Hello,

We supply garden centres and want a walk-in greenhouse, sold as a kit, for people with a small back garden. Expect 3,000 kits a year. Buyers grow in beds along both side walls, so the way in has to be in the middle of one end, at least 1 m clear.

The finished house, with everything that sticks out, must stand on a plot of 2.9 x 4.2 m and give at least 7.5 m² of ground inside. It often goes next to a fence, where the planning rule allows 2.5 m of height. People of 1.9 m should stand upright across at least 1.6 m of the width.

It lives outdoors all year, from -15 to 45 °C, with 0.7 kPa of snow on the roof and gusts of 80 km/h. Owners fix it to slabs or footings with their own M8 ground anchors. In summer the heat must get out through the roof: each opening should gap at least 200 mm, stay where it is set, and be worked from the floor. Roof water, up to a 30 mm/h shower, should run to a butt through ordinary hose of 19 mm bore. The doors should move with one hand, at 40 N or less.

Two adults put it up with hand tools, and the frame's joints should need one size of spanner. The kit may weigh 250 kg at most, and our delivery vans take nothing longer than 4.2 m.

Our maker is a window-frame fabricator. New tools are fine at this volume, but he has no welders for this line and can't have parts fitted to each other by hand.

Could you let us have a design?

Regards

# The design

**What the plot and the fence decide**

I start with the panes, because everything repeats at their width. A 595 mm bay, used on all four walls, lets one 580 mm pane width serve most of the walls and roof. Six bays by four give a base of 3670 x 2489 mm. Five bays long would leave 3.0 x 2.4 m, or 7.2 m² inside, which is too little. Seven would need a base of 4265 mm, which is longer than the plot.

The 250 kg settles the glazing. There are about 29 m² of it, and 3 mm glass at 7.5 kg/m² would weigh 218 kg, leaving 32 kg for the whole frame. Twin-wall polycarbonate of 6 mm weighs 1.3 kg/m², or 38 kg.

The roof has to give 1.9 m of headroom over 1.6 m of width and stay under 2.5 m. A plain pitched roof, 2.5 m high on walls of 1540 mm, gives only 1.37 m of width there between braces 30 mm deep. Raising the walls by 130 mm would cure that, but the side studs would then bow about 40 % more in wind, since bow grows with the fourth power of length. I choose a barn roof, with a lower slope of 54° and an upper one of 18°, equally long. From wall to slope, slope to slope and over the ridge, the surface then always turns by 36°. One rail section therefore serves eaves, knees and ridge.

**A frame without welds or drilled bars**

Welded frames are ruled out. Drilled bars would need several hole patterns, depending on the braces and ties that they carry. Instead the common glazing bar is a 6063-T6 extrusion, 40 x 28 mm, with a bolt slot along its inner face and a pane groove on each side. The slot is 10.4 mm wide. An M6 head is 10 mm across flats and 11.5 across corners, so it slides but can't turn, and every frame nut takes a 10 mm spanner. Most bars are just sawn to length. Walls are 1.3 mm, and the lips that the bolts pull on are 2 mm.

Rails cross under the bars at each fold and are drilled at the bay pitch. Die-cast A380 connectors slide into the slots at the gables' corners, where members meet end to end. Angles of 30 x 30 x 2 brace the end bays, and pressed 5052 braces cross the eaves and the ridge.

Now the snow. Each upper slope puts 310 N on a knee (0.7 kPa x 0.595 m x 0.745 m). Moments about the stud's foot give a thrust of (310 x 460 + 192 x 230) / 2061 = 91 N. At the lower end of the eave brace, 1199 mm up, that bends the stud with 109 Nm. The bar's section modulus is about 1790 mm³, so the stress is 61 MPa against a yield of 170. The brace itself carries about 1.5 kN (129 Nm over 88 mm). Along the slot, 1.4 kN / 0.15 of friction asks 9 kN of clamping from one M6 bolt, about where a stainless one yields. Each end needs a second bolt or a stop, which isn't in the model yet.

A gust of 22 m/s gives 0.3 kPa. I take 0.5 kPa, to cover suction on the far side of a pane. The rear centre stud is the longest, at 2260 mm: 0.30 N/mm x 2260² / 8 / 1790 = 107 MPa, with a bow of about 58 mm. The door header, counted alone, reaches about 130 MPa.

Wind on the long side is also about 2.6 kN (8.8 m² x 0.3 kPa), more than the kit weighs. The base is therefore a channel of 1.52 mm galvanised strip, roll-formed, with 40 holes for the M8 anchors. Each has a 20 mm access hole above it for drill and socket.

**Panes that grow, and water that doesn't get behind them**

Polycarbonate grows 0.042 mm per metre and kelvin more than aluminium. Over 60 K that is 2.5 mm a metre. I leave 3 mm a metre along the panes and 2 mm across a bay, in grooves 13.5 mm deep.

At eave and knee, one extruded skin runs from under the pane above to over the pane below, like a shingle. Silicone in those joints would be hand work and would fight the movement. A rib holds the upper pane's foot off a small gallery, and 24 weeps of 4 mm drain it. They pass about 54 ml/s (302 mm² x 0.6 x 0.3 m/s), against 39 ml/s from half the roof in the shower. The eave skin is one piece with the gutter. Its moulded end caps carry spouts of 19 mm outside and 14 mm bore. With the gutter full, one passes about 70 ml/s.

Wall panes stand in a clip-on seal of unplasticised PVC, because the plasticiser in soft PVC would craze polycarbonate. Of the 58 panes, the 32 standard wall and roof ones are bought cut to size, 18 are sawn and the 8 slanted ones are routed. The UV layer is on one face only, so the slanted panes come in left and right hands.

**Doors in the middle of a narrow end**

A single leaf over a 1 m opening only fits if the opening moves to one side, and the beds forbid that. Hinged leaves would swing in the wind. Two sliding leaves of 610 mm part in the middle, travel 558 mm each and stay within the gable. The inner edges of the open leaves stand 1118 mm apart.

Each leaf hangs by two acetal wheels on a bead inside a hooded track, so that dirt falls off the running surface. Nylon forks at its foot straddle a rib on the threshold. A leaf weighs about 5 kg, so rolling takes about 6.5 N (50 N x 0.3 x 4.1 / 9.5), plus the rub of the guides. A bought double ball catch holds the leaves shut. I ask for one that frees at 25 N at the stiffest, because a stiff one of the 30 N kind can need 50 N by itself, 10 N more than the doors may take.

**Roof vents without hinge pins**

Four sashes hang under the knees. A 5 mm bead on the sash's top rail lies in an open socket of the knee flashing, so the two extrusions make the hinge themselves. A flat stay with six holes drops over a peg and holds the sash at steps up to 29°. That gaps the lower edge by 2 x 478 x sin 14.6° = 241 mm. Shut, the stay lies over two pegs and locks the sash. The pegs are about 1.81 m above the ground.

**Putting it up**

The base comes first and is anchored at once, because the sills then cover the anchors' access holes. Next are the sills, then the two gables, then the five rails that join them. Side studs, wall panes and roof bars follow. The roof is glazed from the eave upward: gutter, lower panes, hinge rail, upper panes, vents, and last the ridge capping. Braces, doors and end caps finish it.

**Check against the request**

- Plot 2.9 x 4.2 m: met, 2.56 x 3.77 m over gutter caps, spouts and door handles.
- Ground inside 7.5 m²: met, 8.6 m².
- Height 2.5 m: met, 2445 mm.
- Headroom 1.9 m over 1.6 m: met, about 1.8 m wide at the roof diagonals.
- Central doorway 1 m: met, 1118 mm between the leaves and 1108 mm at the catch.
- Snow 0.7 kPa: the bars meet it by calculation; the eave braces' ends don't until they get that bolt or stop. The friction joints of the braces and the panes' hold in their grooves are to be tested. The knees have no brace of their own and lean on rails and roof diagonals against sway, so I wouldn't sell this house into heavier snow.
- Gusts of 80 km/h: met by calculation for the rear centre stud and the header, 107 and 130 MPa against 170. Sway of the side frames, also under one-sided snow, must be worked out before release, then tested with the panes' hold. The rear centre stud bows visibly, and needs a deeper section if its panes come out.
- -15 to 45 °C: met, 3 mm a metre of room for 2.5 mm of growth.
- Vents 200 mm, held, worked from the floor: met, 241 mm at the sash's edge and 207 mm under the fin that carries the stay.
- Rain 30 mm/h into 19 mm hose: flow met by calculation, with a hose on each of the four spouts. The gutters' end caps have no gasket and may drip, so they need one.
- Doors 40 N: not shown yet. Freeing the catch takes 25 N at the stiffest, and with 6.5 N for rolling that makes about 32 N. The other 8 N must cover the rub of guides and pile strips, still to be measured. Whether so light a catch keeps the leaves shut in a gust is to be tested; if not, they need a latch.
- Two adults with hand tools: to be tested.
- One spanner for the frame: met, 10 mm. Door handles need a 7 mm one, and the wheels' and stays' screws a hexagon key.
- Mass 250 kg: met on an estimate of 165 kg, still to be weighed.
- Length 4.2 m: met, 3658 mm for the base side.
- No welding or hand fitting: met, the joints are bolted, screwed, clipped, slid or stuck.

Some weak spots remain. The threshold is a step of 156 mm, and only 1.71 m is clear above it, so tall people duck and a barrow needs a ramp. The client has yet to say whether that will do; if not, the header must rise or the base come down. For the head that doesn't duck, the track's hood and the header have a rounded edging of soft EPDM foam over the doorway, stuck to the track. It clears the leaves by 5 mm and hangs 13.5 mm lower than the screw head under the middle door stop, the lowest hard point there, and costs that much of the height. Gutters and cappings slide in from the rear, which takes 3.7 m of free ground while building, and the door track slides on from one side, which takes 2.4 m. The roof bars butt against the flashings without a gasket, and the vents and door feet have no seal; a hose test must show which of them need one. The PVC seal's jaws may creep, so their grip is to be proved warm. Without the owner's anchors the house isn't safe in wind.

design.py (build123d, millimetres) builds the pieces and their assembly, and ends with product, the parts list, where each made piece names the folder of its shop programs. Its other words: bodies: what moves as one, the first standing still; joins: how the copies of a body hold; joints: a tree, each at 0 in the pose drawn; flexible: thin and springy; stops: copies that meet at the end of a range; followers: pushed along until they touch; order: each copy with the way it comes from, and how far; show: about six seconds of the product at work; carries: the load of its use; yearly: how many are made in a year; spec: the ratings, loads, sizes and flows of such a product. Part 1 of 2:

FILE: design.py
"""Barn-roofed greenhouse kit, 8 x 12 ft: extruded frame, twin-wall polycarbonate glazing, steel base."""
from collections import defaultdict
from math import acos, asin, atan, atan2, cos, degrees, hypot, radians, sin, tan

from build123d import *


# ---- House
BASE_W, BASE_L, BASE_H = 2489, 3670, 110
EAVE, DOORWAY, GUTTER_W = 1549, 1118, 44
STEEP, SHALLOW = 54, 18  # pitches of the two roof slopes, which are equally long
FOLD = STEEP - SHALLOW  # eave, knee and ridge all turn by this angle
BAYS, BAY = 6, 595  # a side has six bays, a gable four
VENT_BAYS, VENT_DROP = (1, 3), 490  # counted from the front; cross bar below the knee
TIE_Z, HEAD_Z = 1270, 1927  # centre lines of cross bars and door header
TRACK_L = 2426

# ---- Profiles: x runs across a bar, y outward from its slotted inner face
BAR_W, BAR_D, WALL, LIP = 40, 28, 1.3, 2
SLOT, SLOT_DEEP, HOLE, BOLT_L = 10.4, 6.5, 6.6, 16  # slot and hole for an ISO 4017 M6 bolt, 10 across flats
PANEL, PANEL_KG, GROOVE = 6, 1.3, 6.5  # twin-wall sheet with a UV layer on one face, and its mass a square metre; its flutes run downhill and aren't drawn
ROOM, GROWTH, SLANT_ROOM, GIVE = 2, 0.003, 3.5, 2  # for expansion: across a bay, along a panel (3 mm a metre), at a slanted edge, under the seals
SLOT_IN, END, RAIL_BOLT, DIAGONAL_BOLT = 15, 18, 30, 80  # corner slot from the corner; bar end, rail's and roof diagonal's bolt from a fold
SILL_H, FOOT_Z, CORNER_Z, TREAD_BOLTS = 44, BASE_H + 16, BASE_H + 32, (-350, 350)  # sill and its bolts
CROSS_BOLT, LINK, TAIL = 250, 45, 9.5  # cross bar bolts; link plate holes; metal beyond an end hole
DIAGONAL_Z, SIDE_RISE, GABLE_RISE, ANGLE = 190, 1270, 1030, 30  # all diagonals and ties are one equal angle
KNEE_LEGS, COLLAR_LEGS, TAB = (229, 375), (600, 600), 32  # braces meet the bars so far from the fold
BRACE_W, BRACE_H, TAB_BOLT, TAB_SLOT = 28, 12, 20, 5
ARM_SCREWS, ARM_T, ARM_DROP = (42, 62), 6, 12
PORT, SCREW_HOLE, WASHER_T = 3.3, 4.5, 1.6  # for ST4.2 tapping screws; ISO 7089 M6 washer
PORT_Y, CAP_T, ROOT_R, GUTTER_PORT = 6, 3, 0.8, (14, BAR_D + GUTTER_W - 3.7)
FOOT_W, FOOT_Y, FOOT_PLAY = 9, -6.8, 0.4  # a capping's foot, and its room a side in the rail
WEEP_D, WEEP_PITCH, GALLERY = 4, BAY / 4, 3  # the gallery behind a panel's foot ends so far past the fold
GUTTER_FLOOR, SPOUT_D, SPOUT_BORE, SPOUT_L = 52, 19, 14, 25  # the spout takes a 3/4 in hose
STEEL, SHEET, STOUT, CLIP_T = 1.52, 1.9, 3.04, 4.76  # base; braces; plates, stays and handles; clips
FLANGE, ANCHOR, ANCHOR_X, ANCHOR_Z = 35.4, 55, 28, (35, 75)
SILL_BOLT_Y, GROUND_Y, GROUND_HOLE, DRIVER_HOLE = 12, 20.5, 9, 20  # holes for M8 ground anchors, and over them for drill and 13 mm socket

LEAF_W, STILE, DOOR_T, DOOR_RAIL, DOOR_GAP = 610, 38, 22, 40, 5
REBATE, REVEAL, BOSS = 12, 6.5, 4  # panel groove; channel for screw heads and catch in a stile's edge; wall that takes a tapping screw
DOOR_Z, SHELF_Z, DOOR_Y = BASE_H + 14, HEAD_Z - 39, BAR_D + DOOR_GAP + DOOR_T / 2
WHEEL_D, WHEEL_W, TREAD_D, BEAD_D = 24, 8, 19, 4
AXLE_Z, AXLE_X, AXLE_D, AXLE_L, AXLE_HOLE = HEAD_Z - 20, 240, 8, 10, 6.2  # ISO 7379 shoulder screw
TRACK_D, TRACK_BOLTS, TRACK_PORTS, SKIRT = 38, (-800, -300, 300, 800), ((13, 7), (13, 31)), 6
HANDLE_Z, HANDLE_X, HANDLE_PITCH, HANDLE_W, HANDLE_H = 1020, 20, 180, 14, 60  # finger room: 27 between the shut handles, and between an inner grip and its jamb
CATCH_Z, CATCH_PITCH, BALL_D, BALL_Y, BALL_Z, BULB_D, BULB_Z = 1170, 48, 5, 5, 7.6, 6, 8.8  # double ball catch and its strike
STOP_D, STOP_H, STOP_Y = 14, 6, DOOR_Y - 2  # bushes under the track, in the middle and behind each open leaf
PILE_W, PILE_H = 7, 6
EDGING_L, EDGING_H, EDGING_IN, EDGING_OUT = 1160, 42, 16, 14  # soft edging over the doorway: it fits between the jambs' link plates, hangs below the middle stop's screw, and stands proud of the header's bolt ends and of the hood

# ---- Vents: x runs down the slope from the hinge
SASH_L, SASH_T, HINGE_DROP, HINGE_D, NECK = 548, GROOVE + 2 * LIP, 12.5, 5, 1.8
SOCKET_D, MOUTH, STOPPER_D, STOPPER_L = HINGE_D + 0.7, (-25, 65), 6, 15
SASH_PORTS, FIN_X, FIN_Y = (17, 449), 439.5, -16
EYE_Y, EYE_D, STAY_W, STAY_PITCH, STAY_HOLES, STAY_HOLE = -17, 10.2, 20, 40, 6, 7.5
PEGS, PEG_W, PEG_H, PEG_PLAY, STAY_LIFT = (0, 2 * STAY_PITCH), 4.6, 9, 1, 16


def polar(r, angle):
    return r * cos(radians(angle)), r * sin(radians(angle))


def slope(s, v=0):
    """The point s down a slope from a fold and v outward of it; the fold's bisector is the y axis."""
    return Vector(s, v).rotate(Axis.Z, -FOLD / 2)


# ---- Sizes that follow
HALF = BAR_W / 2
POST_X, JAMB_X = 2 * BAY, BAY
HALF_W, HALF_L = POST_X + SLOT_IN, BAYS * BAY / 2 + SLOT_IN
SLOPE = HALF_W / (cos(radians(STEEP)) + cos(radians(SHALLOW)))
EAVE_Z = EAVE - BAR_D * tan(radians(FOLD / 2))
KNEE_X, KNEE_Z = polar(SLOPE, SHALLOW)[0], EAVE_Z + polar(SLOPE, STEEP)[1]
PEAK_Z = KNEE_Z + polar(SLOPE, SHALLOW)[1]
SILL_Z = BASE_H + LIP
STUD_L, BAR_L = EAVE_Z - END - SILL_Z, SLOPE - 2 * END
FRAMES = [(i - BAYS / 2) * BAY for i in range(BAYS + 1)]
MIDDLES = [u + BAY / 2 for u in FRAMES[:-1]]
GLASS_Y = BAR_D - WALL - GROOVE  # inner face of the glazing
SEAT = SLOT / 2 + WALL  # bottom of a glazing groove from the centre line
SLOT_FLOOR = LIP + SLOT_DEEP
CAPPING_L, CAPPING_SEAT = 2 * (HALF_L + BAR_D), 5
PANEL_Z, PANEL_W = SILL_Z + GIVE + WALL, BAY - 2 * SEAT - ROOM  # lower edge of the wall panels; width of a bay's panel
SPOUT = GUTTER_FLOOR - WALL - SPOUT_BORE / 2, BAR_D + 18
DOOR_TOP = SHELF_Z - 1
DOOR_RAILS = (DOOR_Z + DOOR_RAIL / 2, TIE_Z, DOOR_TOP - DOOR_RAIL / 2)
WHEEL_Y = DOOR_Y + DOOR_T / 2 - LIP - WASHER_T - AXLE_L / 2
SHUT, STOP_X = STOP_D / 2 - REVEAL - DOORWAY / 2, DOORWAY / 2 + LEAF_W - REVEAL + STOP_D / 2  # a leaf's travel, and its outer stop
HINGE_Y, CROSS_X = BAR_D + SASH_T / 2, VENT_DROP - HINGE_DROP
VENT_WIDE = MOUTH[1] - degrees(asin(NECK / SOCKET_D))  # the sash's neck meets the socket's lip
EYE = Vector(FIN_X - WASHER_T - AXLE_L / 2, EYE_Y, PEGS[0] - STAY_PITCH)
PEG_Y = -HINGE_Y - STOUT / 2
SUB = Mode.SUBTRACT


def roof_z(x, inset):
    """Height of the upper slope at x, measured inset inside the frame."""
    return PEAK_Z - inset / cos(radians(SHALLOW)) - abs(x) * tan(radians(SHALLOW))


def roof_x(z, inset):
    """Half width between the lower slopes at height z, measured inset inside the frame."""
    return HALF_W - inset / sin(radians(STEEP)) - (z - EAVE_Z) / tan(radians(STEEP))


KING_TOP, REAR_TOP = roof_z(HALF, SLOT_IN + HALF), roof_z(BAY, SLOT_IN + HALF)


# ---- Sketch and feature helpers
def rect(x0, x1, y0, y1, mode=Mode.ADD, r=0):
    with Locations(((x0 + x1) / 2, (y0 + y1) / 2)):
        RectangleRounded(x1 - x0, y1 - y0, r, mode=mode) if r else Rectangle(x1 - x0, y1 - y0, mode=mode)


def disc(x, y, d, mode=Mode.ADD):
    with Locations((x, y)):
        Circle(d / 2, mode=mode)


def port(x, y, facing):
    """Screw port, open over 60 degrees."""
    disc(x, y, PORT + 2 * LIP + 0.1)
    disc(x, y, PORT, SUB)
    with Locations(Location((x, y, 0), facing)):
        rect(0, PORT + LIP / 2, -PORT / 4, PORT / 4, SUB)


def hole(at, along, d, depth):
    """A round hole from a point on a face."""
    with Locations(Plane(at, z_dir=along).offset(depth / 2)):
        Cylinder(d / 2, depth + 1, mode=SUB)


def bent(t, *outside):
    """Edge view of sheet t thick, bent at a radius of t; the metal lies left of the line."""
    with BuildSketch() as edge:
        with BuildLine():
            FilletPolyline(*outside, radius=2 * t)
            offset(amount=t, side=Side.LEFT)
        make_face()
    return edge.sketch


def extrusion(section, length, holes=(), mitres=(0, 0)):
    """A length of profile, centred on z, with its ends mitred across x."""
    with BuildPart() as piece:
        extrude(section, length / 2 + BAR_W, dir=(0, 0, 1), both=True)
        for end, mitre in zip((-1, 1), mitres):
            along, across = polar(end, mitre)
            split(bisect_by=Plane((0, 0, end * length / 2), z_dir=(across, 0, along)), keep=Keep.BOTTOM)
        for h in holes:
            hole(*h)
    piece.part.cutting = section, length, holes, mitres
    return piece.part


def bolt_holes(zs, x=0):
    return [((x, -LIP, z), (0, 1, 0), HOLE, LIP) for z in zs]


def within(zs, length):
    return [z for z in zs if abs(z) < length / 2]


# ---- Extruded sections
def bar_section():
    """Glazing bar: bolt slot inside, a panel groove to each side."""
    with BuildSketch() as s:
        rect(0, HALF, BAR_D - WALL, BAR_D)
        rect(SEAT, HALF, GLASS_Y - WALL, GLASS_Y)
        rect(0, SEAT, SLOT_FLOOR, SLOT_FLOOR + WALL)
        rect(SLOT / 2, SEAT, 0, BAR_D)
        rect(HOLE / 2, HALF, 0, LIP)
        mirror(about=Plane.YZ)
    return s.sketch


def jamb_section():
    """Plain toward the doorway, where the inner handle comes to rest."""
    with BuildSketch() as s:
        add(bar_section())
        rect(-BAR_W, -SEAT, -1, BAR_D + 1, SUB)
    return s.sketch


def corner_section():
    """Post and gable rafter: a slot and a groove in each leg."""
    with BuildSketch() as s:
        with Locations((-SLOT_IN, 0)):
            rect(-HALF, SLOT_IN + BAR_D, BAR_D - WALL, BAR_D)
            rect(-HALF, -SEAT, GLASS_Y - WALL, GLASS_Y)
            rect(-SEAT, SEAT, SLOT_FLOOR, SLOT_FLOOR + WALL)
            rect(-SEAT, -SLOT / 2, 0, BAR_D)
            rect(SLOT / 2, SEAT, 0, SLOT_FLOOR)
            rect(-HALF / 2, -HOLE / 2, 0, LIP)
            rect(HOLE / 2, SLOT_IN + LIP, 0, LIP)
        mirror(about=Plane((0, 0, 0), z_dir=(1, -1, 0)))
    return s.sketch


def sill_section(threshold=False):
    with BuildSketch() as s:
        rect(0, SILL_H, -LIP, 0)
        rect(0, LIP, -LIP, DOOR_Y + 1 if threshold else BAR_D)
        if threshold:  # rib for the door guides
            rect(0, DOOR_Z - BASE_H - 5, DOOR_Y - 1, DOOR_Y + 1)
    return s.sketch


def tread_section():
    """Boxes in the threshold's upstand across the doorway, and laps the foot of the shut leaves"""
    top, bolt, front = SILL_H + LIP, CORNER_Z - BASE_H, BAR_D + DOOR_GAP - 2
    with BuildSketch() as s:
        rect(SILL_H, top, -LIP, front)
        rect(LIP, top, front - LIP, front)
        fillet(s.vertices().group_by(Axis.X)[-1], 1.5)
        rect(bolt - SEAT, SILL_H, 0, LIP)
        rect(bolt - SEAT, bolt + SEAT, 0, SLOT_FLOOR + WALL)
        rect(bolt - SLOT / 2, bolt + SLOT / 2, LIP, SLOT_FLOOR, SUB)
        rect(bolt - HOLE / 2, bolt + HOLE / 2, 0, LIP, SUB)
    return s.sketch


def angle_section():
    """Its bolt holes lie on x = 0."""
    with BuildSketch() as s:
        rect(-10, ANGLE - 10, -LIP, 0)
        rect(ANGLE - 10 - LIP, ANGLE - 10, -ANGLE, 0)
    return s.sketch


def seal_section():
    """Unplasticised PVC. One pair of beaded jaws grips the sill's upstand, the other a panel's foot; it springs down as the panel grows"""
    top, pinch = SILL_H - LIP, 0.25
    with BuildSketch() as s:
        rect(GIVE, 16, GLASS_Y - WALL, BAR_D)
        rect(GIVE + WALL, 13, GLASS_Y, GLASS_Y + GROOVE, SUB)
        rect(13, 16, GLASS_Y + pinch, GLASS_Y + PANEL - pinch, SUB)
        rect(GIVE, top + WALL, GLASS_Y - WALL, GLASS_Y)
        rect(top, top + WALL, -LIP - WALL, GLASS_Y)
        rect(top - 10, top, -LIP - WALL, WALL)
        rect(top - 8, top, -LIP, 0, SUB)
        rect(top - 10, top - 8, pinch - LIP, -pinch, SUB)
    return s.sketch


def rail_section():
    """Eave, knee and ridge rail: two bolting flanges and a groove for a capping's foot"""
    half, low, high = FOOT_W / 2 + FOOT_PLAY, FOOT_Y - FOOT_PLAY, FOOT_Y + LIP + FOOT_PLAY
    with BuildSketch() as s:
        with Locations(Rot(Z=-FOLD / 2)):
            rect(6.5, RAIL_BOLT + TAIL, -LIP, 0)
        rect(0, half + LIP, low - LIP, high + LIP)
        rect(0, half, low, high, SUB)
        rect(0, WALL + FOOT_PLAY, low, 0, SUB)
        mirror(about=Plane.YZ)
    return s.sketch


def capping_foot():
    """Slides into the rail; its port takes an end cap's screw."""
    rect(-WALL, WALL, FOOT_Y, GLASS_Y)
    rect(-FOOT_W / 2, FOOT_W / 2, FOOT_Y, FOOT_Y + LIP)
    port(0, PORT_Y, 0)


def capping_section():
    """Covers the ridge and takes the panel heads on both sides."""
    with BuildSketch() as s:
        with Locations(Rot(Z=-FOLD / 2)):
            rect(-HALF, END - 0.5, BAR_D - WALL, BAR_D)
            rect(-HALF, END - 0.5, GLASS_Y - WALL, GLASS_Y)
            rect(CAPPING_SEAT - WALL, CAPPING_SEAT, GLASS_Y, BAR_D)
        split(bisect_by=Plane.YZ)
        mirror(about=Plane.YZ)
        capping_foot()
    return s.sketch


def flashing_section():
    """Laps a knee or eave like a shingle: one skin runs from under the panel above to over the panel below.
    A rib holds the upper panel's foot off the weeps, and leaves a gallery open along it"""
    lap = (BAR_D * cos(radians(FOLD)) - GLASS_Y) / sin(radians(FOLD))  # where the skin meets the lower slope's face
    with BuildSketch() as s:
        with Locations(Rot(Z=FOLD / 2)):
            rect(0.5 - END, Vector(lap, BAR_D).rotate(Axis.Z, -FOLD).X, GLASS_Y - WALL, GLASS_Y)
            rect(GALLERY, GALLERY + WALL, GLASS_Y, BAR_D)
            rect(3 - END, GALLERY, BAR_D - WALL, BAR_D)
            rect(-CAPPING_SEAT, WALL - CAPPING_SEAT, GLASS_Y + WEEP_D + 0.5, BAR_D)
        with Locations(Rot(Z=-FOLD / 2)):
            rect(lap, END - 0.5, BAR_D - WALL, BAR_D)
            rect(-GLASS_Y * tan(radians(FOLD / 2)), END - 0.5, GLASS_Y - WALL, GLASS_Y)
        capping_foot()
    return s.sketch


def hinge_rail_section():
    """The flashing with an open socket for the vents' hinge beads."""
    with BuildSketch() as s:
        add(flashing_section())
        with Locations(Rot(Z=-FOLD / 2) * Pos(HINGE_DROP, HINGE_Y)):
            Circle(HINGE_D / 2 + LIP)
            rect(-HINGE_D / 2 - LIP, HINGE_D / 2 + LIP, -SASH_T / 2 - 1, 0)
            Circle(SOCKET_D / 2, mode=SUB)
            Polygon((0, 0), *[polar(8, edge) for edge in MOUTH], align=None, mode=SUB)
    return s.sketch


def trough(inset):
    """Outline of the gutter, x down the wall; inset gives its wet side."""
    top, floor, back, front = GUTTER_PORT[0] - inset, GUTTER_FLOOR - inset, BAR_D + inset, BAR_D + GUTTER_W - inset
    return [(top, back), (floor, back), (floor, front - 12 + inset / 3), (24 - inset / 3, front), (top, front)]


def gutter_section():
    with BuildSketch() as s:
        with Locations(Rot(Z=-FOLD / 2)):
            Polygon(*trough(0), align=None)
            Polygon(*trough(WALL), align=None, mode=SUB)
            port(*GUTTER_PORT, -90)
        add(flashing_section())
    return s.sketch


def track_section():
    """Door track, x up: bolt slot behind, running bead on a shelf, hood over the wheels."""
    shelf, bead, run = SHELF_Z - HEAD_Z, AXLE_Z - HEAD_Z - (TREAD_D + BEAD_D) / 2, WHEEL_Y - BAR_D
    with BuildSketch() as s:
        rect(shelf, HALF, 0, LIP)
        rect(HALF - WALL, HALF, 0, TRACK_D)
        rect(shelf - SKIRT, HALF, TRACK_D - WALL, TRACK_D)
        rect(-SEAT, SEAT, 0, 8.2)
        rect(-SEAT, -SLOT / 2, 0, TRACK_D)  # keeps the wheels from lifting off
        rect(-SLOT / 2, SLOT / 2, LIP, 8.2 - WALL, SUB)
        rect(-HOLE / 2, HOLE / 2, 0, LIP, SUB)
        rect(shelf, shelf + LIP, 0, run + 1)
        rect(shelf, shelf + BOSS, STOP_Y - BAR_D - 4, run + 1)  # takes the stops' screws
        rect(shelf, bead, run - 1, run + 1)
        disc(bead, run, BEAD_D)
        for (x, y), side in zip(TRACK_PORTS, (1, -1)):
            rect(x, HALF, y - 1, y + 1)
            port(x, y, 90 * side)
    return s.sketch


def door_groove(edge):
    rect(edge - REBATE - WALL, edge, -GROOVE / 2 - WALL, GROOVE / 2 + WALL)
    rect(edge - REBATE, edge, -GROOVE / 2, GROOVE / 2, SUB)


def stile_section():
    inner = DOOR_T / 2 - WALL
    with BuildSketch() as s:
        rect(0, STILE, -DOOR_T / 2, DOOR_T / 2)
        rect(0, REVEAL, -inner, inner, SUB)
        rect(REVEAL + BOSS, STILE - WALL, -inner, inner, SUB)  # the thick web takes the catch's screws and backs the door screws' heads
        door_groove(STILE)
    return s.sketch


def door_rail_section(top=False):
    """x up. The top rail has a fin for the wheels in place of its upper groove."""
    with BuildSketch() as s:
        Rectangle(DOOR_RAIL, DOOR_T)
        Rectangle(DOOR_RAIL - 2 * WALL, DOOR_T - 2 * WALL, mode=SUB)
        for turn in (180,) if top else (180, 0):
            with Locations(Rot(Z=turn)):
                door_groove(DOOR_RAIL / 2)
        Rectangle(WALL, DOOR_T)
        port(0, 0, 0)
        if top:
            rect(DOOR_RAIL / 2 - WALL, AXLE_Z - DOOR_RAILS[2] + 9, DOOR_T / 2 - LIP, DOOR_T / 2)
    return s.sketch


def sash_jaw():
    """Screw port at the origin, opening into a panel groove on its +x side."""
    Circle(SASH_T / 2)
    rect(0, 4 + REBATE, -SASH_T / 2, SASH_T / 2)
    rect(4, 4 + REBATE, -GROOVE / 2, GROOVE / 2, SUB)
    Circle(PORT / 2, mode=SUB)
    rect(0, 4, -PORT / 4, PORT / 4, SUB)


def vent_top_section():
    with BuildSketch() as s:
        Circle(HINGE_D / 2)
        rect(0, SASH_PORTS[0] - 3, -NECK / 2, NECK / 2)
        with Locations((SASH_PORTS[0], 0)):
            sash_jaw()
    return s.sketch


def vent_bottom_section():
    with BuildSketch() as s:
        with Locations(Location((SASH_PORTS[1], 0, 0), 180)):
            sash_jaw()
        rect(SASH_PORTS[1], CROSS_X, -SASH_T / 2, LIP - SASH_T / 2)  # shuts on the cross bar
        rect(FIN_X, FIN_X + LIP, EYE_Y - 9, LIP - SASH_T / 2)  # carries the stay
    return s.sketch


def vent_side_section():
    with BuildSketch() as s:
        rect(0, REBATE + LIP, -SASH_T / 2, SASH_T / 2)
        rect(0, REBATE, -GROOVE / 2, GROOVE / 2, SUB)
        Polygon((0, -SASH_T / 2), (0, FIN_Y), (1, FIN_Y), (2.5, FIN_Y + 6), (2.5, -SASH_T / 2), align=None)  # leads the sash in between the roof bars
    return s.sketch


# ---- Base
def flange_holes(span, margin):
    """(height, distance from the web, d, z). margin: from the base's face to the frame's inner face.
    The owner's ground anchors go in from above, through holes that the sills then cover"""
    anchors = within([u + end * BAY / 4 for u in MIDDLES for end in (-1, 1)], span)
    holes = [(BASE_H, margin - STEEL - SILL_BOLT_Y, HOLE, z) for z in within(MIDDLES, span)]
    return holes + [(x, GROUND_Y, d, z) for z in anchors for x, d in ((0, GROUND_HOLE), (BASE_H, DRIVER_HOLE))]


def base_channel(span, margin):
    """Web outward at y = 0, flanges mitred at both corners."""
    with BuildPart() as piece:
        extrude(bent(STEEL, (BASE_H, -FLANGE), (BASE_H, 0), (0, 0), (0, -FLANGE)), span / 2 - 3 * STEEL, dir=(0, 0, 1), both=True)
        for end in (-1, 1):
            with BuildSketch(Plane.YZ):
                z = span / 2 - STEEL
                Polygon((0, end * z), (-2 * FLANGE, end * z), (-2 * FLANGE, end * (z - 2 * FLANGE)), align=None)
            extrude(amount=BASE_H, both=True, mode=SUB)
            for x in ANCHOR_Z:
                hole((x, 0, end * (span / 2 - ANCHOR_X)), (0, -1, 0), HOLE, STEEL)
        for x, inset, d, z in flange_holes(span, margin):
            hole((x, -inset, z), (-1 if x else 1, 0, 0), d, STEEL)
    piece.part.punched = flange_holes(span, margin)
    return piece.part


def make_base_end():
    return base_channel(BASE_W - 2 * STEEL, BASE_L / 2 - HALF_L)


def make_base_side():
    return base_channel(BASE_L - 2 * STEEL, BASE_W / 2 - HALF_W)

def make_corner_anchor():
    """Ends flush with the base, which is anchored through its bottom flange."""
    with BuildPart() as piece:
        extrude(bent(STEEL, (0, -ANCHOR), (0, 0), (-ANCHOR, 0)), BASE_H, dir=(0, 0, 1))
        for z in ANCHOR_Z:
            hole((0, -ANCHOR_X - STEEL, z), (-1, 0, 0), HOLE, STEEL)
            hole((-ANCHOR_X - STEEL, 0, z), (0, -1, 0), HOLE, STEEL)
    return piece.part


def clip(width):
    """Hangs on an upright's foot bolt, x up; its hook bears under the base's top flange, next to the web"""
    reach, rise = polar(37, 10)
    drop = FOOT_Z - BASE_H + STEEL + rise + polar(CLIP_T, 10)[0]
    with BuildPart() as piece:
        extrude(bent(CLIP_T, (rise - drop, reach - CLIP_T), (-drop, -CLIP_T), (0.4 * width, -CLIP_T)), width / 2, dir=(0, 0, 1), both=True)
        hole((0, 0, 0), (0, -1, 0), HOLE, CLIP_T)
    return piece.part


def make_base_clip():
    return clip(24)

def make_gable_clip():
    """Wider: a side wind lifts the foot of a gable's diagonal."""
    return clip(40)


# ---- Frame
def sill(section, length, holes):
    return extrusion(section, length, holes + [((0, SILL_BOLT_Y, z), (1, 0, 0), HOLE, LIP) for z in within(MIDDLES, length)])


def make_side_sill():
    return sill(sill_section(), 2 * (HALF_L - LIP) - 1, bolt_holes(FRAMES, FOOT_Z - BASE_H))


def end_sill(section, studs, tread=()):
    return sill(section, 2 * HALF_W, bolt_holes(studs, FOOT_Z - BASE_H) + bolt_holes((-POST_X, *tread, POST_X), CORNER_Z - BASE_H))


def make_rear_sill():
    return end_sill(sill_section(), (-BAY, 0, BAY))


def make_threshold():
    return end_sill(sill_section(True), (-JAMB_X, JAMB_X), TREAD_BOLTS)


def make_tread():
    return extrusion(tread_section(), 2 * (JAMB_X - SEAT) - 1)


def make_corner_post():
    return extrusion(corner_section(), STUD_L)


def make_gable_rafter():
    return extrusion(corner_section(), BAR_L)


def make_side_stud():
    return extrusion(bar_section(), STUD_L)


def make_roof_bar():
    return extrusion(bar_section(), BAR_L)


def make_centre_stud():
    return extrusion(bar_section(), KING_TOP - SILL_Z)


def make_left_rear_stud():
    return extrusion(bar_section(), REAR_TOP - SILL_Z, mitres=(0, -SHALLOW))


def make_right_rear_stud():
    return extrusion(bar_section(), REAR_TOP - SILL_Z, mitres=(0, SHALLOW))


def make_jamb():
    return extrusion(jamb_section(), HEAD_Z - HALF - SILL_Z)


def make_header():
    holes = [((0, BAR_D, z), (0, -1, 0), HOLE, BAR_D - SLOT_FLOOR) for z in TRACK_BOLTS]
    return extrusion(bar_section(), 2 * roof_x(HEAD_Z, SLOT_IN + HALF), holes, (STEEP - 90, 90 - STEEP))


def make_king_post():
    return extrusion(bar_section(), KING_TOP - HEAD_Z - HALF)


def make_cross_bar():
    return extrusion(bar_section(), BAY - BAR_W - 0.5)


def make_rail():
    holes = [(slope(RAIL_BOLT, -LIP) + (0, 0, z), slope(0, 1), HOLE, LIP) for z in FRAMES]
    holes += [((-at.X, at.Y, at.Z), (-way.X, way.Y, 0), d, depth) for at, way, d, depth in holes]
    return extrusion(rail_section(), BAYS * BAY + 20, holes)


def make_ridge_capping():
    return extrusion(capping_section(), CAPPING_L)


def weeps():
    """They drain the gallery at the level of its floor, over the panels below"""
    at, along = slope(-GALLERY, GLASS_Y + WEEP_D / 2 + 0.2), slope(-1)
    return [((-at.X, at.Y, FRAMES[0] + (i + 0.5) * WEEP_PITCH), (-along.X, along.Y, 0), WEEP_D, WALL) for i in range(round(BAYS * BAY / WEEP_PITCH))]


def make_hinge_rail():
    return extrusion(hinge_rail_section(), CAPPING_L, weeps())


def make_gutter():
    return extrusion(gutter_section(), CAPPING_L, weeps())


def angle_bar(holes):
    return extrusion(angle_section(), 2 * (max(holes) + TAIL), bolt_holes(holes))


def diagonal(rise):
    """Across one bay; it works as a strut as well as a tie."""
    return angle_bar([end * hypot(BAY, rise) / 2 for end in (-1, 1)])


def make_front_tie():
    return angle_bar((-BAY / 2, -CROSS_BOLT, CROSS_BOLT, BAY / 2))


def make_rear_tie():
    return angle_bar(within(FRAMES, BASE_W) + [u + z for u in within(MIDDLES, BASE_W) for z in (-CROSS_BOLT, CROSS_BOLT)])


def make_side_diagonal():
    return diagonal(SIDE_RISE)


def make_gable_diagonal():
    return diagonal(GABLE_RISE)


def make_roof_diagonal():
    """In the end bays of each slope"""
    return diagonal(SLOPE - 2 * DIAGONAL_BOLT)


def brace_shape(legs):
    """Chord across a fold, and the bend at each end."""
    chord = Vector(legs[0], 0) + polar(legs[1], FOLD)
    first = degrees(atan2(chord.Y, chord.X))
    return chord.length, first, FOLD - first


def brace(legs):
    """A channel from x = 0 along the chord, with a tab bent up at each end, slotted to go over two bolts that lean together"""
    chord, first, second = brace_shape(legs)
    tabs = [Location((0, 0, 0), 180 - first), Location((chord, 0, 0), second)]
    tips = [(tab * Pos(TAB, 0)).position for tab in tabs]
    with BuildPart() as piece:
        extrude(bent(SHEET, tips[0], (0, 0), (chord, 0), tips[1]), BRACE_W / 2 - 2 * SHEET, dir=(0, 0, 1), both=True)
        with BuildSketch(Plane.ZY.offset(-20)):
            add(bent(SHEET, (0, 0), (BRACE_W / 2, 0), (BRACE_W / 2, BRACE_H)))
            rect(-1, BRACE_W / 2 - 2 * SHEET, -1, BRACE_H, SUB)
            mirror(about=Plane.YZ)
        extrude(amount=chord - 40, dir=(1, 0, 0))
        fillet(piece.edges().filter_by(lambda e: abs(e.length - SHEET) < 0.01 and not -TAB_BOLT < e.center().X < chord + TAB_BOLT), 5)
        with BuildSketch(*[Plane(tab * Pos(TAB_BOLT - TAB_SLOT / 2, 0) * Rot(X=90)) for tab in tabs]):
            SlotCenterToCenter(TAB_SLOT, HOLE)
        extrude(amount=SHEET + 1, both=True, mode=SUB)
    return piece.part


def make_knee_brace():
    return brace(KNEE_LEGS)


def make_collar_tie():
    return brace(COLLAR_LEGS)


def make_link_plate():
    """Joins the slots of two bars that meet in a T"""
    with BuildPart() as piece:
        with BuildSketch():
            SlotCenterToCenter(LINK, 24)
            with GridLocations(LINK, 0, 2, 1):
                Circle(HOLE / 2, mode=SUB)
        extrude(amount=STOUT)
    return piece.part


def connector_screws(peak):
    """Where the M5 screws stand: two in each arm."""
    arm = [slope(s, -SLOT_IN) for s in ARM_SCREWS]
    return arm + [Vector(-p.X, p.Y) for p in arm] + [Vector(0, -ARM_DROP - s) for s in ARM_SCREWS if peak]


def connector(peak):
    """Die-cast hub whose arms slide into the bolt slots of a gable's members"""
    tip, arm = ARM_SCREWS[1] + 10, SLOT / 2 - 0.2
    outer, inner = slope(END, 7.5 - SLOT_IN), slope(END, -7.5 - SLOT_IN)
    with BuildPart() as piece:
        with BuildSketch() as s:
            Polygon((0, outer.Y), (0, inner.Y), inner, outer, align=None)
            with Locations(Rot(Z=-FOLD / 2)):
                rect(END - 4, tip, -SLOT_IN - arm, -SLOT_IN + arm, r=2)
            mirror(about=Plane.YZ)
            if peak:
                rect(-arm, arm, -ARM_DROP - tip, -20, r=2)
        extrude(amount=ARM_T, taper=2)
        for at in connector_screws(peak):
            hole(at, (0, 0, 1), 5, ARM_T)
    return piece.part


def make_knee_connector():
    return connector(False)


def make_peak_connector():
    return connector(True)


def cap(outline, screws, rib=None):
    """A cover on z = 0 with countersunk holes, and a rib (x0, x1, y0, y1, height) behind it."""
    with BuildPart() as piece:
        extrude(outline, CAP_T, dir=(0, 0, 1), taper=1)
        if rib:
            with BuildSketch():
                rect(*rib[:4])
            extrude(amount=-rib[4], taper=1)
            fillet(piece.faces().filter_by(Plane.XY).group_by(Axis.Z)[1][0].inner_wires()[0].edges(), ROOT_R)
        with Locations(*[(x, y, CAP_T) for x, y, *_ in screws]):
            CounterSinkHole(SCREW_HOLE / 2, 4.1, CAP_T + 1, 90)
    return piece.part


def fold_outline():
    with BuildSketch() as s:
        Polygon((0, slope(0, BAR_D).length / cos(radians(FOLD / 2))), (0, slope(34, -40).Y), slope(34, -40), slope(34, BAR_D), align=None)
        mirror(about=Plane.YZ)
    return s.sketch


def cap_screws(hand):
    at = slope(*GUTTER_PORT)
    return [(0, PORT_Y)] + [(hand * at.X, at.Y)] * abs(hand)


def make_fold_cap():
    """Closes a fold at the gable; its rib stands between the rafters' ends."""
    reach = (END - ROOT_R - 16 * sin(radians(FOLD / 2))) / cos(radians(FOLD / 2))
    return cap(fold_outline(), cap_screws(0), (-reach, reach, -16, -14, 7))


def gutter_cap(hand):
    """Closes the eave and the gutter; its spout lies level with the gutter's floor"""
    spout, up = slope(*SPOUT), (Align.CENTER, Align.CENTER, Align.MIN)
    with BuildSketch() as s:
        add(fold_outline())
        with Locations(Rot(Z=-FOLD / 2)):
            Polygon((8, 0), (trough(-3)[1][0], 0), *trough(-3)[2:4], (8, BAR_D + GUTTER_W + 3), align=None)
        fillet(s.vertices(), 2)
        if hand < 0:
            mirror(about=Plane.YZ, mode=Mode.REPLACE)
    with BuildPart() as piece:
        add(cap(s.sketch, cap_screws(hand)))
        with Locations((hand * spout.X, spout.Y)):
            Cone(SPOUT_D / 2 + 0.3, SPOUT_D / 2, CAP_T + SPOUT_L, align=up)
            Cone(SPOUT_BORE / 2, SPOUT_BORE / 2 + 0.3, CAP_T + SPOUT_L, align=up, mode=SUB)
        fillet(piece.edges().filter_by(lambda e: abs(e.center().Z - CAP_T) < 0.01 and e.is_closed and e.length > 3 * SPOUT_D), ROOT_R)
    return piece.part


def make_right_gutter_cap():
    return gutter_cap(1)


def make_left_gutter_cap():
    return gutter_cap(-1)


def make_foot_seal():
    return extrusion(seal_section(), BAY - BAR_W - 0.5)


# ---- Glazing: each panel stands on y = 0, centred on its bay. Its UV face is +z and goes outward; a clear film marks it, an opal one the inner face
def panel(pocket, width=PANEL_W, roof=None, hand=1):
    """pocket: the height between its grooves' bottoms. roof: where it stands in a gable, whose rafters then trim it.
    hand: -1 for its mirror image in the gable's other half; left and right in the names are as seen from the front."""
    with BuildPart() as piece:
        with BuildSketch():
            rect(-width / 2, width / 2, 0, round(pocket - max(ROOM, GROWTH * pocket), 1))
        extrude(amount=PANEL / 2, both=True)
        if roof:
            for (x, z), pitch in (((HALF_W, EAVE_Z), STEEP), ((0, PEAK_Z), SHALLOW)):
                edge = Plane((hand * (x - roof[0]), z - roof[1], 0), z_dir=polar(1, 90 - hand * pitch))
                split(bisect_by=edge.offset(-SLOT_IN - SEAT - SLANT_ROOM), keep=Keep.BOTTOM)
    return piece.part


def make_wall_panel():
    return panel(EAVE_Z - CAPPING_SEAT - PANEL_Z)


def make_roof_panel():
    return panel(SLOPE - 2 * CAPPING_SEAT)


def make_short_roof_panel():
    return panel(SLOPE - VENT_DROP - SEAT - CAPPING_SEAT)


def make_gable_panel():
    return panel(TIE_Z - SEAT - PANEL_Z)


def make_shoulder_panel(hand=1):
    return panel(HEAD_Z - TIE_Z - 2 * SEAT, roof=(1.5 * BAY, TIE_Z + SEAT), hand=hand)


def make_left_shoulder_panel():
    return make_shoulder_panel(-1)


def make_peak_panel(hand=1):
    return panel(PEAK_Z - HEAD_Z, PANEL_W + BAY, (BAY, HEAD_Z + SEAT), hand)


def make_left_peak_panel():
    return make_peak_panel(-1)


def make_outer_rear_panel(hand=1):
    return panel(PEAK_Z - TIE_Z, roof=(1.5 * BAY, TIE_Z + SEAT), hand=hand)


def make_right_outer_rear_panel():
    return make_outer_rear_panel(-1)


def make_inner_rear_panel(hand=1):
    return panel(PEAK_Z - TIE_Z, roof=(BAY / 2, TIE_Z + SEAT), hand=hand)


def make_right_inner_rear_panel():
    return make_inner_rear_panel(-1)


def door_panel(low, high):
    return panel(high - low - DOOR_RAIL + 2 * REBATE, LEAF_W - 2 * (STILE - REBATE) - ROOM)


def make_lower_door_panel():
    return door_panel(*DOOR_RAILS[:2])


def make_upper_door_panel():
    return door_panel(*DOOR_RAILS[1:])


def make_vent_panel():
    return panel(SASH_PORTS[1] - SASH_PORTS[0] - 2 * 4, SASH_L + 2 * REBATE - ROOM)


# ---- Doors
HANDLE_BOLTS = [HANDLE_Z + end * HANDLE_PITCH / 2 for end in (-1, 1)]
CATCH_SCREWS = [CATCH_Z + end * CATCH_PITCH / 2 for end in (-1, 1)]


def make_door_track():
    return extrusion(track_section(), TRACK_L, [((SHELF_Z - HEAD_Z, STOP_Y - BAR_D, z), (1, 0, 0), PORT, BOSS) for z in (-STOP_X, 0, STOP_X)])


def make_track_cap():
    with BuildSketch() as s:
        rect(SHELF_Z - HEAD_Z - SKIRT, HALF, 0, TRACK_D, r=2)
    return cap(s.sketch, TRACK_PORTS, (-27, -9, TRACK_D / 2 - 1, TRACK_D / 2 + 1, 4))


def stile(meeting=False):
    """A meeting stile takes two handles back to back, and half of the catch in its edge."""
    middle = (DOOR_Z + DOOR_TOP) / 2
    holes = [((REVEAL, 0, z - middle), (1, 0, 0), SCREW_HOLE - 0.1, STILE - REBATE - REVEAL) for z in DOOR_RAILS]
    if meeting:
        holes += [((HANDLE_X, DOOR_T / 2, z - middle), (0, -1, 0), SCREW_HOLE, DOOR_T) for z in HANDLE_BOLTS]
        holes += [((REVEAL, 0, z - middle), (1, 0, 0), PORT, BOSS) for z in CATCH_SCREWS]
    return extrusion(stile_section(), DOOR_TOP - DOOR_Z, holes)


def make_outer_stile():
    return stile()


def make_meeting_stile():
    return stile(True)


def make_door_rail():
    return extrusion(door_rail_section(), LEAF_W - 2 * STILE)


def make_door_top_rail():
    holes = [((AXLE_Z - DOOR_RAILS[2], DOOR_T / 2, z), (0, -1, 0), AXLE_HOLE, LIP) for z in (-AXLE_X, AXLE_X)]
    return extrusion(door_rail_section(True), LEAF_W - 2 * STILE, holes)


def make_wheel():
    groove, bore, hub = BEAD_D / 2 + 0.3, AXLE_D / 2 + 0.1, AXLE_D / 2 + 1.8
    with BuildPart() as piece:
        with BuildSketch(Plane.XZ) as web:
            rect(bore, WHEEL_D / 2, 0, WHEEL_W / 2)
            rect(bore, hub, 0, AXLE_L / 2 - 0.2)
            Polygon((hub + 0.2, 1.2), (hub + 1.8, 1.2), (hub + 2, AXLE_L / 2), (hub, AXLE_L / 2), align=None, mode=SUB)
            fillet(web.vertices().filter_by(lambda v: abs(v.Y - 1.2) < 0.01), 0.6)
            mirror(about=Plane.XZ)
            with Locations((TREAD_D / 2 + 2 * groove, 0)):
                SlotOverall(4 * groove, 2 * groove, mode=SUB)
        revolve(axis=Axis.Z)
    return piece.part


def make_door_guide():
    """Plugs a stile's foot on the bottom screw, y up; its fork straddles the threshold's rib."""
    half, screw, fork, prong, wall = DOOR_T / 2 - WALL - 0.2, DOOR_RAIL / 2, 1.4, 3.2, 2.2
    with BuildPart() as piece:
        with BuildSketch() as s:
            rect(-half, half, -2.2, screw + SCREW_HOLE / 2 + wall, r=2)
            rect(-fork - prong, fork + prong, -10, 0, r=0.8)
            rect(-fork, fork, -12, -3, SUB, r=0.8)
            rect(wall - half, half - wall, 0, screw + SCREW_HOLE / 2, SUB, r=1)
            disc(0, screw, SCREW_HOLE + 2 * wall - 0.2)
            disc(0, screw, SCREW_HOLE, SUB)
            fillet(s.vertices().filter_by(lambda v: 3 < abs(v.X) < 5 and (abs(v.Y + 2.2) < 0.01 or v.Y > screw)), ROOT_R)
        extrude(amount=STILE - REBATE - REVEAL - BOSS - WALL - 0.4, taper=0.5)
    return piece.part


def make_handle():
    """A strap pull, one on each face of a leaf"""
    foot, grip = HANDLE_PITCH / 2, HANDLE_PITCH / 2 - 38
    with BuildPart() as piece:
        strap = bent(STOUT, (-foot - 10, 0), (14 - foot, 0), (-grip, HANDLE_H), (grip, HANDLE_H), (foot - 14, 0), (foot + 10, 0))
        extrude(strap, HANDLE_W / 2, dir=(0, 0, 1), both=True)
        fillet(piece.edges().filter_by(Axis.Y).filter_by(lambda e: abs(e.center().X) > foot), 6)
        for x in (-foot, foot):
            hole((x, 0, 0), (0, 1, 0), SCREW_HOLE, STOUT)
    return piece.part


# ---- Vents
def make_vent_top_rail():
    return extrusion(vent_top_section(), SASH_L)


def make_vent_bottom_rail():
    return extrusion(vent_bottom_section(), SASH_L, [((FIN_X, EYE.Y, EYE.Z), (1, 0, 0), AXLE_HOLE, LIP)])


def make_vent_side_rail():
    span = SASH_PORTS[1] - SASH_PORTS[0]
    return extrusion(vent_side_section(), span + 15, [((REBATE + LIP, 0, z), (-1, 0, 0), SCREW_HOLE - 0.1, LIP) for z in (-span / 2, span / 2)])


def make_vent_stay():
    """Casement stay, loose on its eye at the origin. It lies along the cross bar on both pegs and locks the sash,
    or is swung round and dropped on the first peg by any of its holes"""
    holes = [(i * STAY_PITCH, PEG_Y - EYE_Y) for i in range(1, STAY_HOLES + 1)]
    with BuildPart() as piece:
        with BuildSketch():
            for start, end in (((0, 0), holes[0]), (holes[0], holes[-1])):
                SlotCenterPoint((Vector(start) + end) / 2, end, STAY_W)
            disc(0, 0, EYE_D, SUB)
            with Locations(*holes):
                Circle(STAY_HOLE / 2, mode=SUB)
        extrude(amount=STOUT / 2, both=True)
    return piece.part


def make_stay_bracket():
    """Bolted under the cross bar, x down the slope; the stay rests on its edge, over two pegs"""
    edge = EYE.X + STOUT / 2 - CROSS_X
    with BuildPart() as piece:
        with BuildSketch():
            rect(edge, 10, PEGS[0] - 12, PEGS[1] + 12, r=4)
            with Locations(*[(edge, z) for z in PEGS]):
                SlotOverall(2 * PEG_H, PEG_W)
            with Locations(*[(0, z) for z in PEGS]):
                Circle(HOLE / 2, mode=SUB)
        extrude(amount=STOUT)
    return piece.part


# ---- Bought parts
def fastener(*steps, hexagon=0):
    """Rounds (d, z0, z1) about z; hexagon: across flats of the first."""
    with BuildPart() as piece:
        for i, (d, z0, z1) in enumerate(steps):
            with BuildSketch(Plane.XY.offset(z0)):
                RegularPolygon(hexagon / 2, 6, major_radius=False, rotation=30) if hexagon and not i else Circle(abs(d) / 2)
            extrude(amount=z1 - z0, mode=SUB if d < 0 else Mode.ADD)
    return piece.part


def screw(d, length, head, height):
    with BuildPart() as piece:
        add(fastener((head, 0, height), (d, -length, 0)))
        fillet(piece.edges().sort_by(Axis.Z)[-1], height / 2)
    return piece.part


def make_frame_bolt():
    return fastener((10, 0, 4), (6, -BOLT_L, 0), hexagon=10)


def make_base_bolt():
    return fastener((10, 0, 4), (6, -10, 0), hexagon=10)


def make_track_bolt():
    return fastener((10, 0, 4), (6, -40, 0), hexagon=10)


def make_nut():
    return fastener((10, 0, 5.2), (-6, 0, 5.2), hexagon=10)


def make_connector_screw():
    return screw(5, 8, 9.5, 3.7)


def make_door_screw():
    return screw(4.2, 45, 8, 3.5)


def make_vent_screw():
    return screw(4.2, 25, 8, 3.5)


def make_handle_screw():
    return screw(4, 35, 8, 3.1)


def make_handle_nut():
    return fastener((7, 0, 5), (-4, 0, 5), hexagon=7)

def make_short_screw():
    return screw(4.2, 13, 8, 3.5)


def make_cap_screw():
    with BuildPart() as piece:
        add(fastener((4.2, -19, 0)))
        Cone(2.1, 4.1, 2, align=(Align.CENTER, Align.CENTER, Align.MAX))
    return piece.part


def make_axle():
    return fastener((13, AXLE_L, AXLE_L + 5.5), (AXLE_D, 0, AXLE_L), (6, -11, 0))


def make_lock_nut():
    return fastener((10, 0, 7), (-6, 0, 7), hexagon=10)


def make_slot_nut():
    """Its sprung ball bears on the slot's floor, so that it stays where it is pushed."""
    with BuildPart() as piece:
        Box(10, 16, 5, align=(Align.CENTER, Align.CENTER, Align.MIN))
        with Locations((0, 5.5, SLOT_DEEP - 2)):
            Sphere(2)
        Hole(3)
    return piece.part


def make_stop_bush():
    return fastener((STOP_D, 0, STOP_H), (-4.3, 0, STOP_H))

def make_vent_stopper():
    return fastener((STOPPER_D, -STOPPER_L / 2, STOPPER_L / 2))


def make_pile_strip():
    return Box(PILE_W, PILE_H, DOOR_TOP - DOOR_Z, align=(Align.CENTER, Align.MIN, Align.MIN))


def make_header_edging():
    """Lies under the header, x up, against the back of the track."""
    with BuildPart() as piece:
        with BuildSketch():
            rect(-EDGING_H, 0, -EDGING_IN, BAR_D, r=8)
            rect(-EDGING_H / 2, 0, 0, BAR_D)
        extrude(amount=EDGING_L / 2, both=True)
    return piece.part


def make_hood_edging():
    """Laps the lower edge of the track's hood, x up, and keeps the door's gap from the leaves."""
    with BuildPart() as piece:
        with BuildSketch():
            rect(-EDGING_H, 0, DOOR_Y + DOOR_T / 2 + DOOR_GAP - BAR_D - TRACK_D, EDGING_OUT, r=5)
            rect(SHELF_Z - SKIRT - HEAD_Z + HALF, 1, -10, 0, SUB)
        extrude(amount=EDGING_L / 2, both=True)
    return piece.part


def make_washer():
    return fastener((12, 0, WASHER_T), (-6.4, 0, WASHER_T))


def catch_plate():
    with BuildSketch() as s:
        RectangleRounded(12, CATCH_PITCH + 10, 3)
        with GridLocations(0, CATCH_PITCH, 1, 2):
            Circle(SCREW_HOLE / 2, mode=SUB)
    return s.sketch


def make_catch():
    with BuildPart() as piece:
        extrude(catch_plate(), 2)
        with Locations((0, -10.6, 6.6), (0, 10.6, 6.6)):
            Box(10, 14, 9.2)
        hole((0, -10, BALL_Z), (0, 1, 0), BALL_D + 0.1, 20)
    return piece.part


def make_catch_ball():
    return Sphere(BALL_D / 2)


def make_strike():
    """A stud upright on its plate; its bulb lies just past the balls when the doors are shut."""
    with BuildPart() as piece:
        extrude(catch_plate(), 2)
        with BuildSketch(Plane.YZ):
            rect(-2, 2, 0, BULB_Z)
            disc(0, BULB_Z, BULB_D)
        extrude(amount=3, both=True)
    return piece.part


# ---- Erection. A face's frame has x along the wall, y outward, z up the wall or slope.
X, Y, Z = Vector(1, 0, 0), Vector(0, 1, 0), Vector(0, 0, 1)
LEVEL, FALL, OUTWARD, INWARD = Rot(0, -90, 0), Rot(0, 90, 0), Rot(-90, 0, 0), Rot(90, 0, 0)
HALF_TURN = Rot(0, 0, 180)
places, where, order, slotted, loose = defaultdict(list), {}, [], {}, defaultdict(list)
bodies, joints, stops, followers, joins, stays = {"house": []}, [], [], [], [], {}
benches = [order]


def frame(origin, out, along):
    return Location(Plane(origin, x_dir=Vector(out).cross(Vector(along)), z_dir=along))


def way(place, direction):
    """A direction of a frame, in the product's axes."""
    return tuple(round(c, 6) for c in (place * Pos(direction)).position - place.position)


def copy(piece, place):
    places[piece].append(place)
    where[name := f"{piece}-{len(places[piece])}"] = place
    return name


def step(names, source, travel=0, **more):
    """source: the direction they come from, or a path of straight moves."""
    benches[-1].append({"put": names, **({"from": source, "travel": travel} if travel else {"path": source}), **more})
    return names


def put(piece, spots, source, travel=0):
    return step([copy(piece, spot) for spot in spots], source, travel)


def aside(name):
    """What follows is built aside, until lift()."""
    benches.append([])
    benches[-2].append({"group": name, "steps": benches[-1]})


def lift(source, travel=0, **more):
    benches.pop()
    step(["@" + benches[-1][-1]["group"]], source, travel, **more)


def member(piece, place, source, travel=0):
    """A slotted profile, loaded from its end with the bolts and slot nuts that are named later."""
    name = copy(piece, place)
    aside(name + " loaded")
    benches[-1].append({"put": [name]})
    slotted[name] = step([], way(place, Z), 2300)
    lift(source, travel)
    return name


def seat(at, along):
    """Where a bolt's head or a slot nut bears inside a slot, its flats along the slot."""
    return frame(at.position, way(at, Y), along) * Pos(Y=LIP) * OUTWARD


def nut_on(at, grip):
    loose[way(at, -Y * 40),].append(copy("Nut", at * Pos(Y=-grip) * INWARD))


def fix(bar, at, grip=LIP, bolt="Frame bolt"):
    """An M6 bolt and nut that clamp a thickness to a bar's slot, at a point of its inner face."""
    slotted[bar].append(copy(bolt, seat(at, way(where[bar], Z))))
    nut_on(at, grip)


def tighten():
    for path in list(loose):
        step(loose.pop(path), path)


def link(face, first, second, u, s, angle=0):
    """A link plate from (u, s) on one bar's slot, at an angle from the face's z, to another's."""
    at = face * Pos(u, 0, s) * Rot(Y=angle)
    put("Link plate", [at * Pos(Z=LINK / 2) * LEVEL * INWARD], way(face, -Y), 25)
    fix(first, at, STOUT)
    fix(second, at * Pos(Z=LINK), STOUT)


def put_diagonal(piece, face, bars, corner, other):
    """From a point (u, s) on a corner member to one on the next bar; the angle's upstand faces away from the corner."""
    (u0, s0), (u1, s1) = corner, other
    turn = degrees(atan((u1 - u0) / (s1 - s0))) + (0 if u1 > u0 else 180)
    put(piece, [face * Pos((u0 + u1) / 2, 0, (s0 + s1) / 2) * Rot(Y=turn)], [way(face, -Y * 20), way(face, X * (u1 - u0) / 4 - Y * 200)])
    fix(bars[0], face * Pos(u0, 0, s0))
    fix(bars[1], face * Pos(u1, 0, s1))
    tighten()


def glaze(piece, face, bays, s, travel=2300, join="rests"):
    """Panels slide down their grooves from above until they stand at s, UV face outward. bays: u and what bears the panel there."""
    panes = put(piece, [face * Pos(u, GLASS_Y + PANEL / 2, s) * HALF_TURN * INWARD for u in bays], way(face, Z), travel)
    joins.extend([pane, bearer, join] for pane, bearers in zip(panes, bays.values()) for bearer in bearers)
    return panes


def glaze_wall(pane, face, bays):
    seals = put("Foot seal", [face * Pos(u, 0, SILL_Z) * LEVEL for u in bays], [(0, 0, 100), way(face, Y * 60)])
    joins.extend([seal, sills[(GABLES + WALLS).index(face)], "clamp"] for seal in seals)
    glaze(pane, face, {u: [seal] for u, seal in zip(bays, seals)}, PANEL_Z, join="clamp")


SIDES = [Rot(), HALF_TURN]  # right, left
CORNERS = [(HALF_W, EAVE_Z), (KNEE_X, KNEE_Z), (0, PEAK_Z)]
WALLS = [side * frame((HALF_W, 0, 0), X, Z) for side in SIDES]
ROOFS = [[side * Pos(x, 0, z) * Rot(Y=pitch - 90) * frame((0, 0, 0), X, Z) for (x, z), pitch in zip(CORNERS, (STEEP, SHALLOW))] for side in SIDES]
FOLDS = [[side * Pos(x, 0, z) * Rot(Y=(2 - i) * FOLD) * frame((0, 0, 0), Z, -Y) for i, (x, z) in enumerate(CORNERS)] for side in SIDES]
FRONT, REAR = GABLES = [side * frame((0, -HALF_L, 0), -Y, Z) for side in SIDES]
END_BAYS = [FRAMES[:2], FRAMES[:-3:-1]]
VENTS = [[MIDDLES[i if side else -1 - i] for i in VENT_BAYS] for side in (0, 1)]
sills, bars = [], {}  # bars, by (side, slope or 0 for the wall, u): the member there


def corner_member(piece, side, level, u, source, travel=0):
    face, middle = (ROOFS[side][level - 1], SLOPE / 2) if level else (WALLS[side], SILL_Z + STUD_L / 2)
    end = u / abs(u)
    bars[side, level, u] = member(piece, face * Pos(end * HALF_L, 0, middle) * Rot(Z=45 - 45 * end), source, travel)
    return bars[side, level, u]


def lay_base():
    faces = [(piece, side * frame(out * (reach / 2 - STEEL), out, Z), span / 2 - STEEL)
             for piece, out, reach, span in (("Base end", -Y, BASE_L, BASE_W), ("Base side", X, BASE_W, BASE_L)) for side in SIDES]
    for piece, face, _ in faces:
        put(piece, [face * LEVEL], way(face, Y), 60)
    for _, face, half in faces:
        put("Corner anchor", [face * Pos(half + STEEL, STEEL, 0)], way(face, Y + X), 80)
    for _, face, half in faces:
        spots = [face * Pos(end * (half - ANCHOR_X), 0, z) for end in (-1, 1) for z in ANCHOR_Z]
        put("Base bolt", [p * Pos(Y=STEEL) * OUTWARD for p in spots], way(face, Y), 20)
        put("Nut", [p * Pos(Y=-STEEL) * INWARD for p in spots], way(face, -Y), 10)
    for piece, face in zip(("Threshold", "Rear sill", "Side sill", "Side sill"), GABLES + WALLS):
        sills.extend(put(piece, [face * Pos(Z=BASE_H) * LEVEL], tuple(Z), 60))
        spots = [face * Pos(u, SILL_BOLT_Y, BASE_H) * Rot(Z=90) for u in within(MIDDLES, BASE_L if piece == "Side sill" else BASE_W)]
        put("Base bolt", [p * Pos(Z=LIP) for p in spots], tuple(Z), 60)
        put("Nut", [p * Pos(Z=-STEEL) * Rot(X=180) for p in spots], [(0, 0, -12), way(face, -Y * 40)])


def clip_down(piece, face, u):
    """On an upright's foot bolt."""
    put(piece, [face * Pos(u, -LIP, FOOT_Z) * LEVEL], way(face, -Y), 50)
    nut_on(face * Pos(u, 0, FOOT_Z), LIP + CLIP_T)
    tighten()


def stand(piece, face, u, top):
    """A stud is lowered in front of its sill, pushed back on its foot bolt and clipped to the base."""
    at = face * Pos(u, 0, (SILL_Z + top) / 2) * Rot(Y=180 * (piece == "Jamb" and u < 0))
    stud = member(piece, at, [way(face, Y * (BOLT_L - LIP + 0.5)), (0, 0, 100)])
    slotted[stud].append(copy("Frame bolt", seat(face * Pos(u, 0, FOOT_Z), Z)))
    clip_down("Base clip" if piece == "Side stud" else "Gable clip", face, u)
    return stud


def gable_wall(end, studs, bays, ties):
    """An end wall up to its cross bars. The corner posts are lowered over the heads of their foot bolts. Gives uprights and cross bars by their place."""
    face = GABLES[end]
    uprights, across = {}, {}
    for side in (0, 1):
        u, corner = POST_X * (1 if side != end else -1), FRAMES[-1 if side == end else 0]
        for foot in (face * Pos(u, 0, CORNER_Z), WALLS[side] * Pos(corner, 0, FOOT_Z)):
            put("Frame bolt", [seat(foot, Z)], way(foot, Y), 20)
        uprights[u] = corner_member("Corner post", side, 0, corner, tuple(Z), 100)
        nut_on(face * Pos(u, 0, CORNER_Z), LIP)
        tighten()
        clip_down("Base clip", WALLS[side], corner)
    uprights |= {u: stand(piece, face, u, top) for piece, u, top in studs}
    glaze_wall("Gable panel", face, bays)
    for u in bays:
        across[u] = member("Cross bar", face * Pos(u, 0, TIE_Z) * LEVEL, tuple(Z), 1200)
        for du in (-CROSS_BOLT, CROSS_BOLT):
            fix(across[u], face * Pos(u + du, 0, TIE_Z))
    for u, bar in uprights.items():
        fix(bar, face * Pos(u, 0, TIE_Z))
    put(ties[0], [face * Pos(u, 0, TIE_Z) * LEVEL for u in ties[1]], way(face, -Y), 25)
    tighten()
    for post, stud in ((-POST_X, -BAY), (POST_X, BAY)):
        put_diagonal("Gable diagonal", face, (uprights[post], uprights[stud]), (post, DIAGONAL_Z + GABLE_RISE), (stud, DIAGONAL_Z))
    return uprights, across
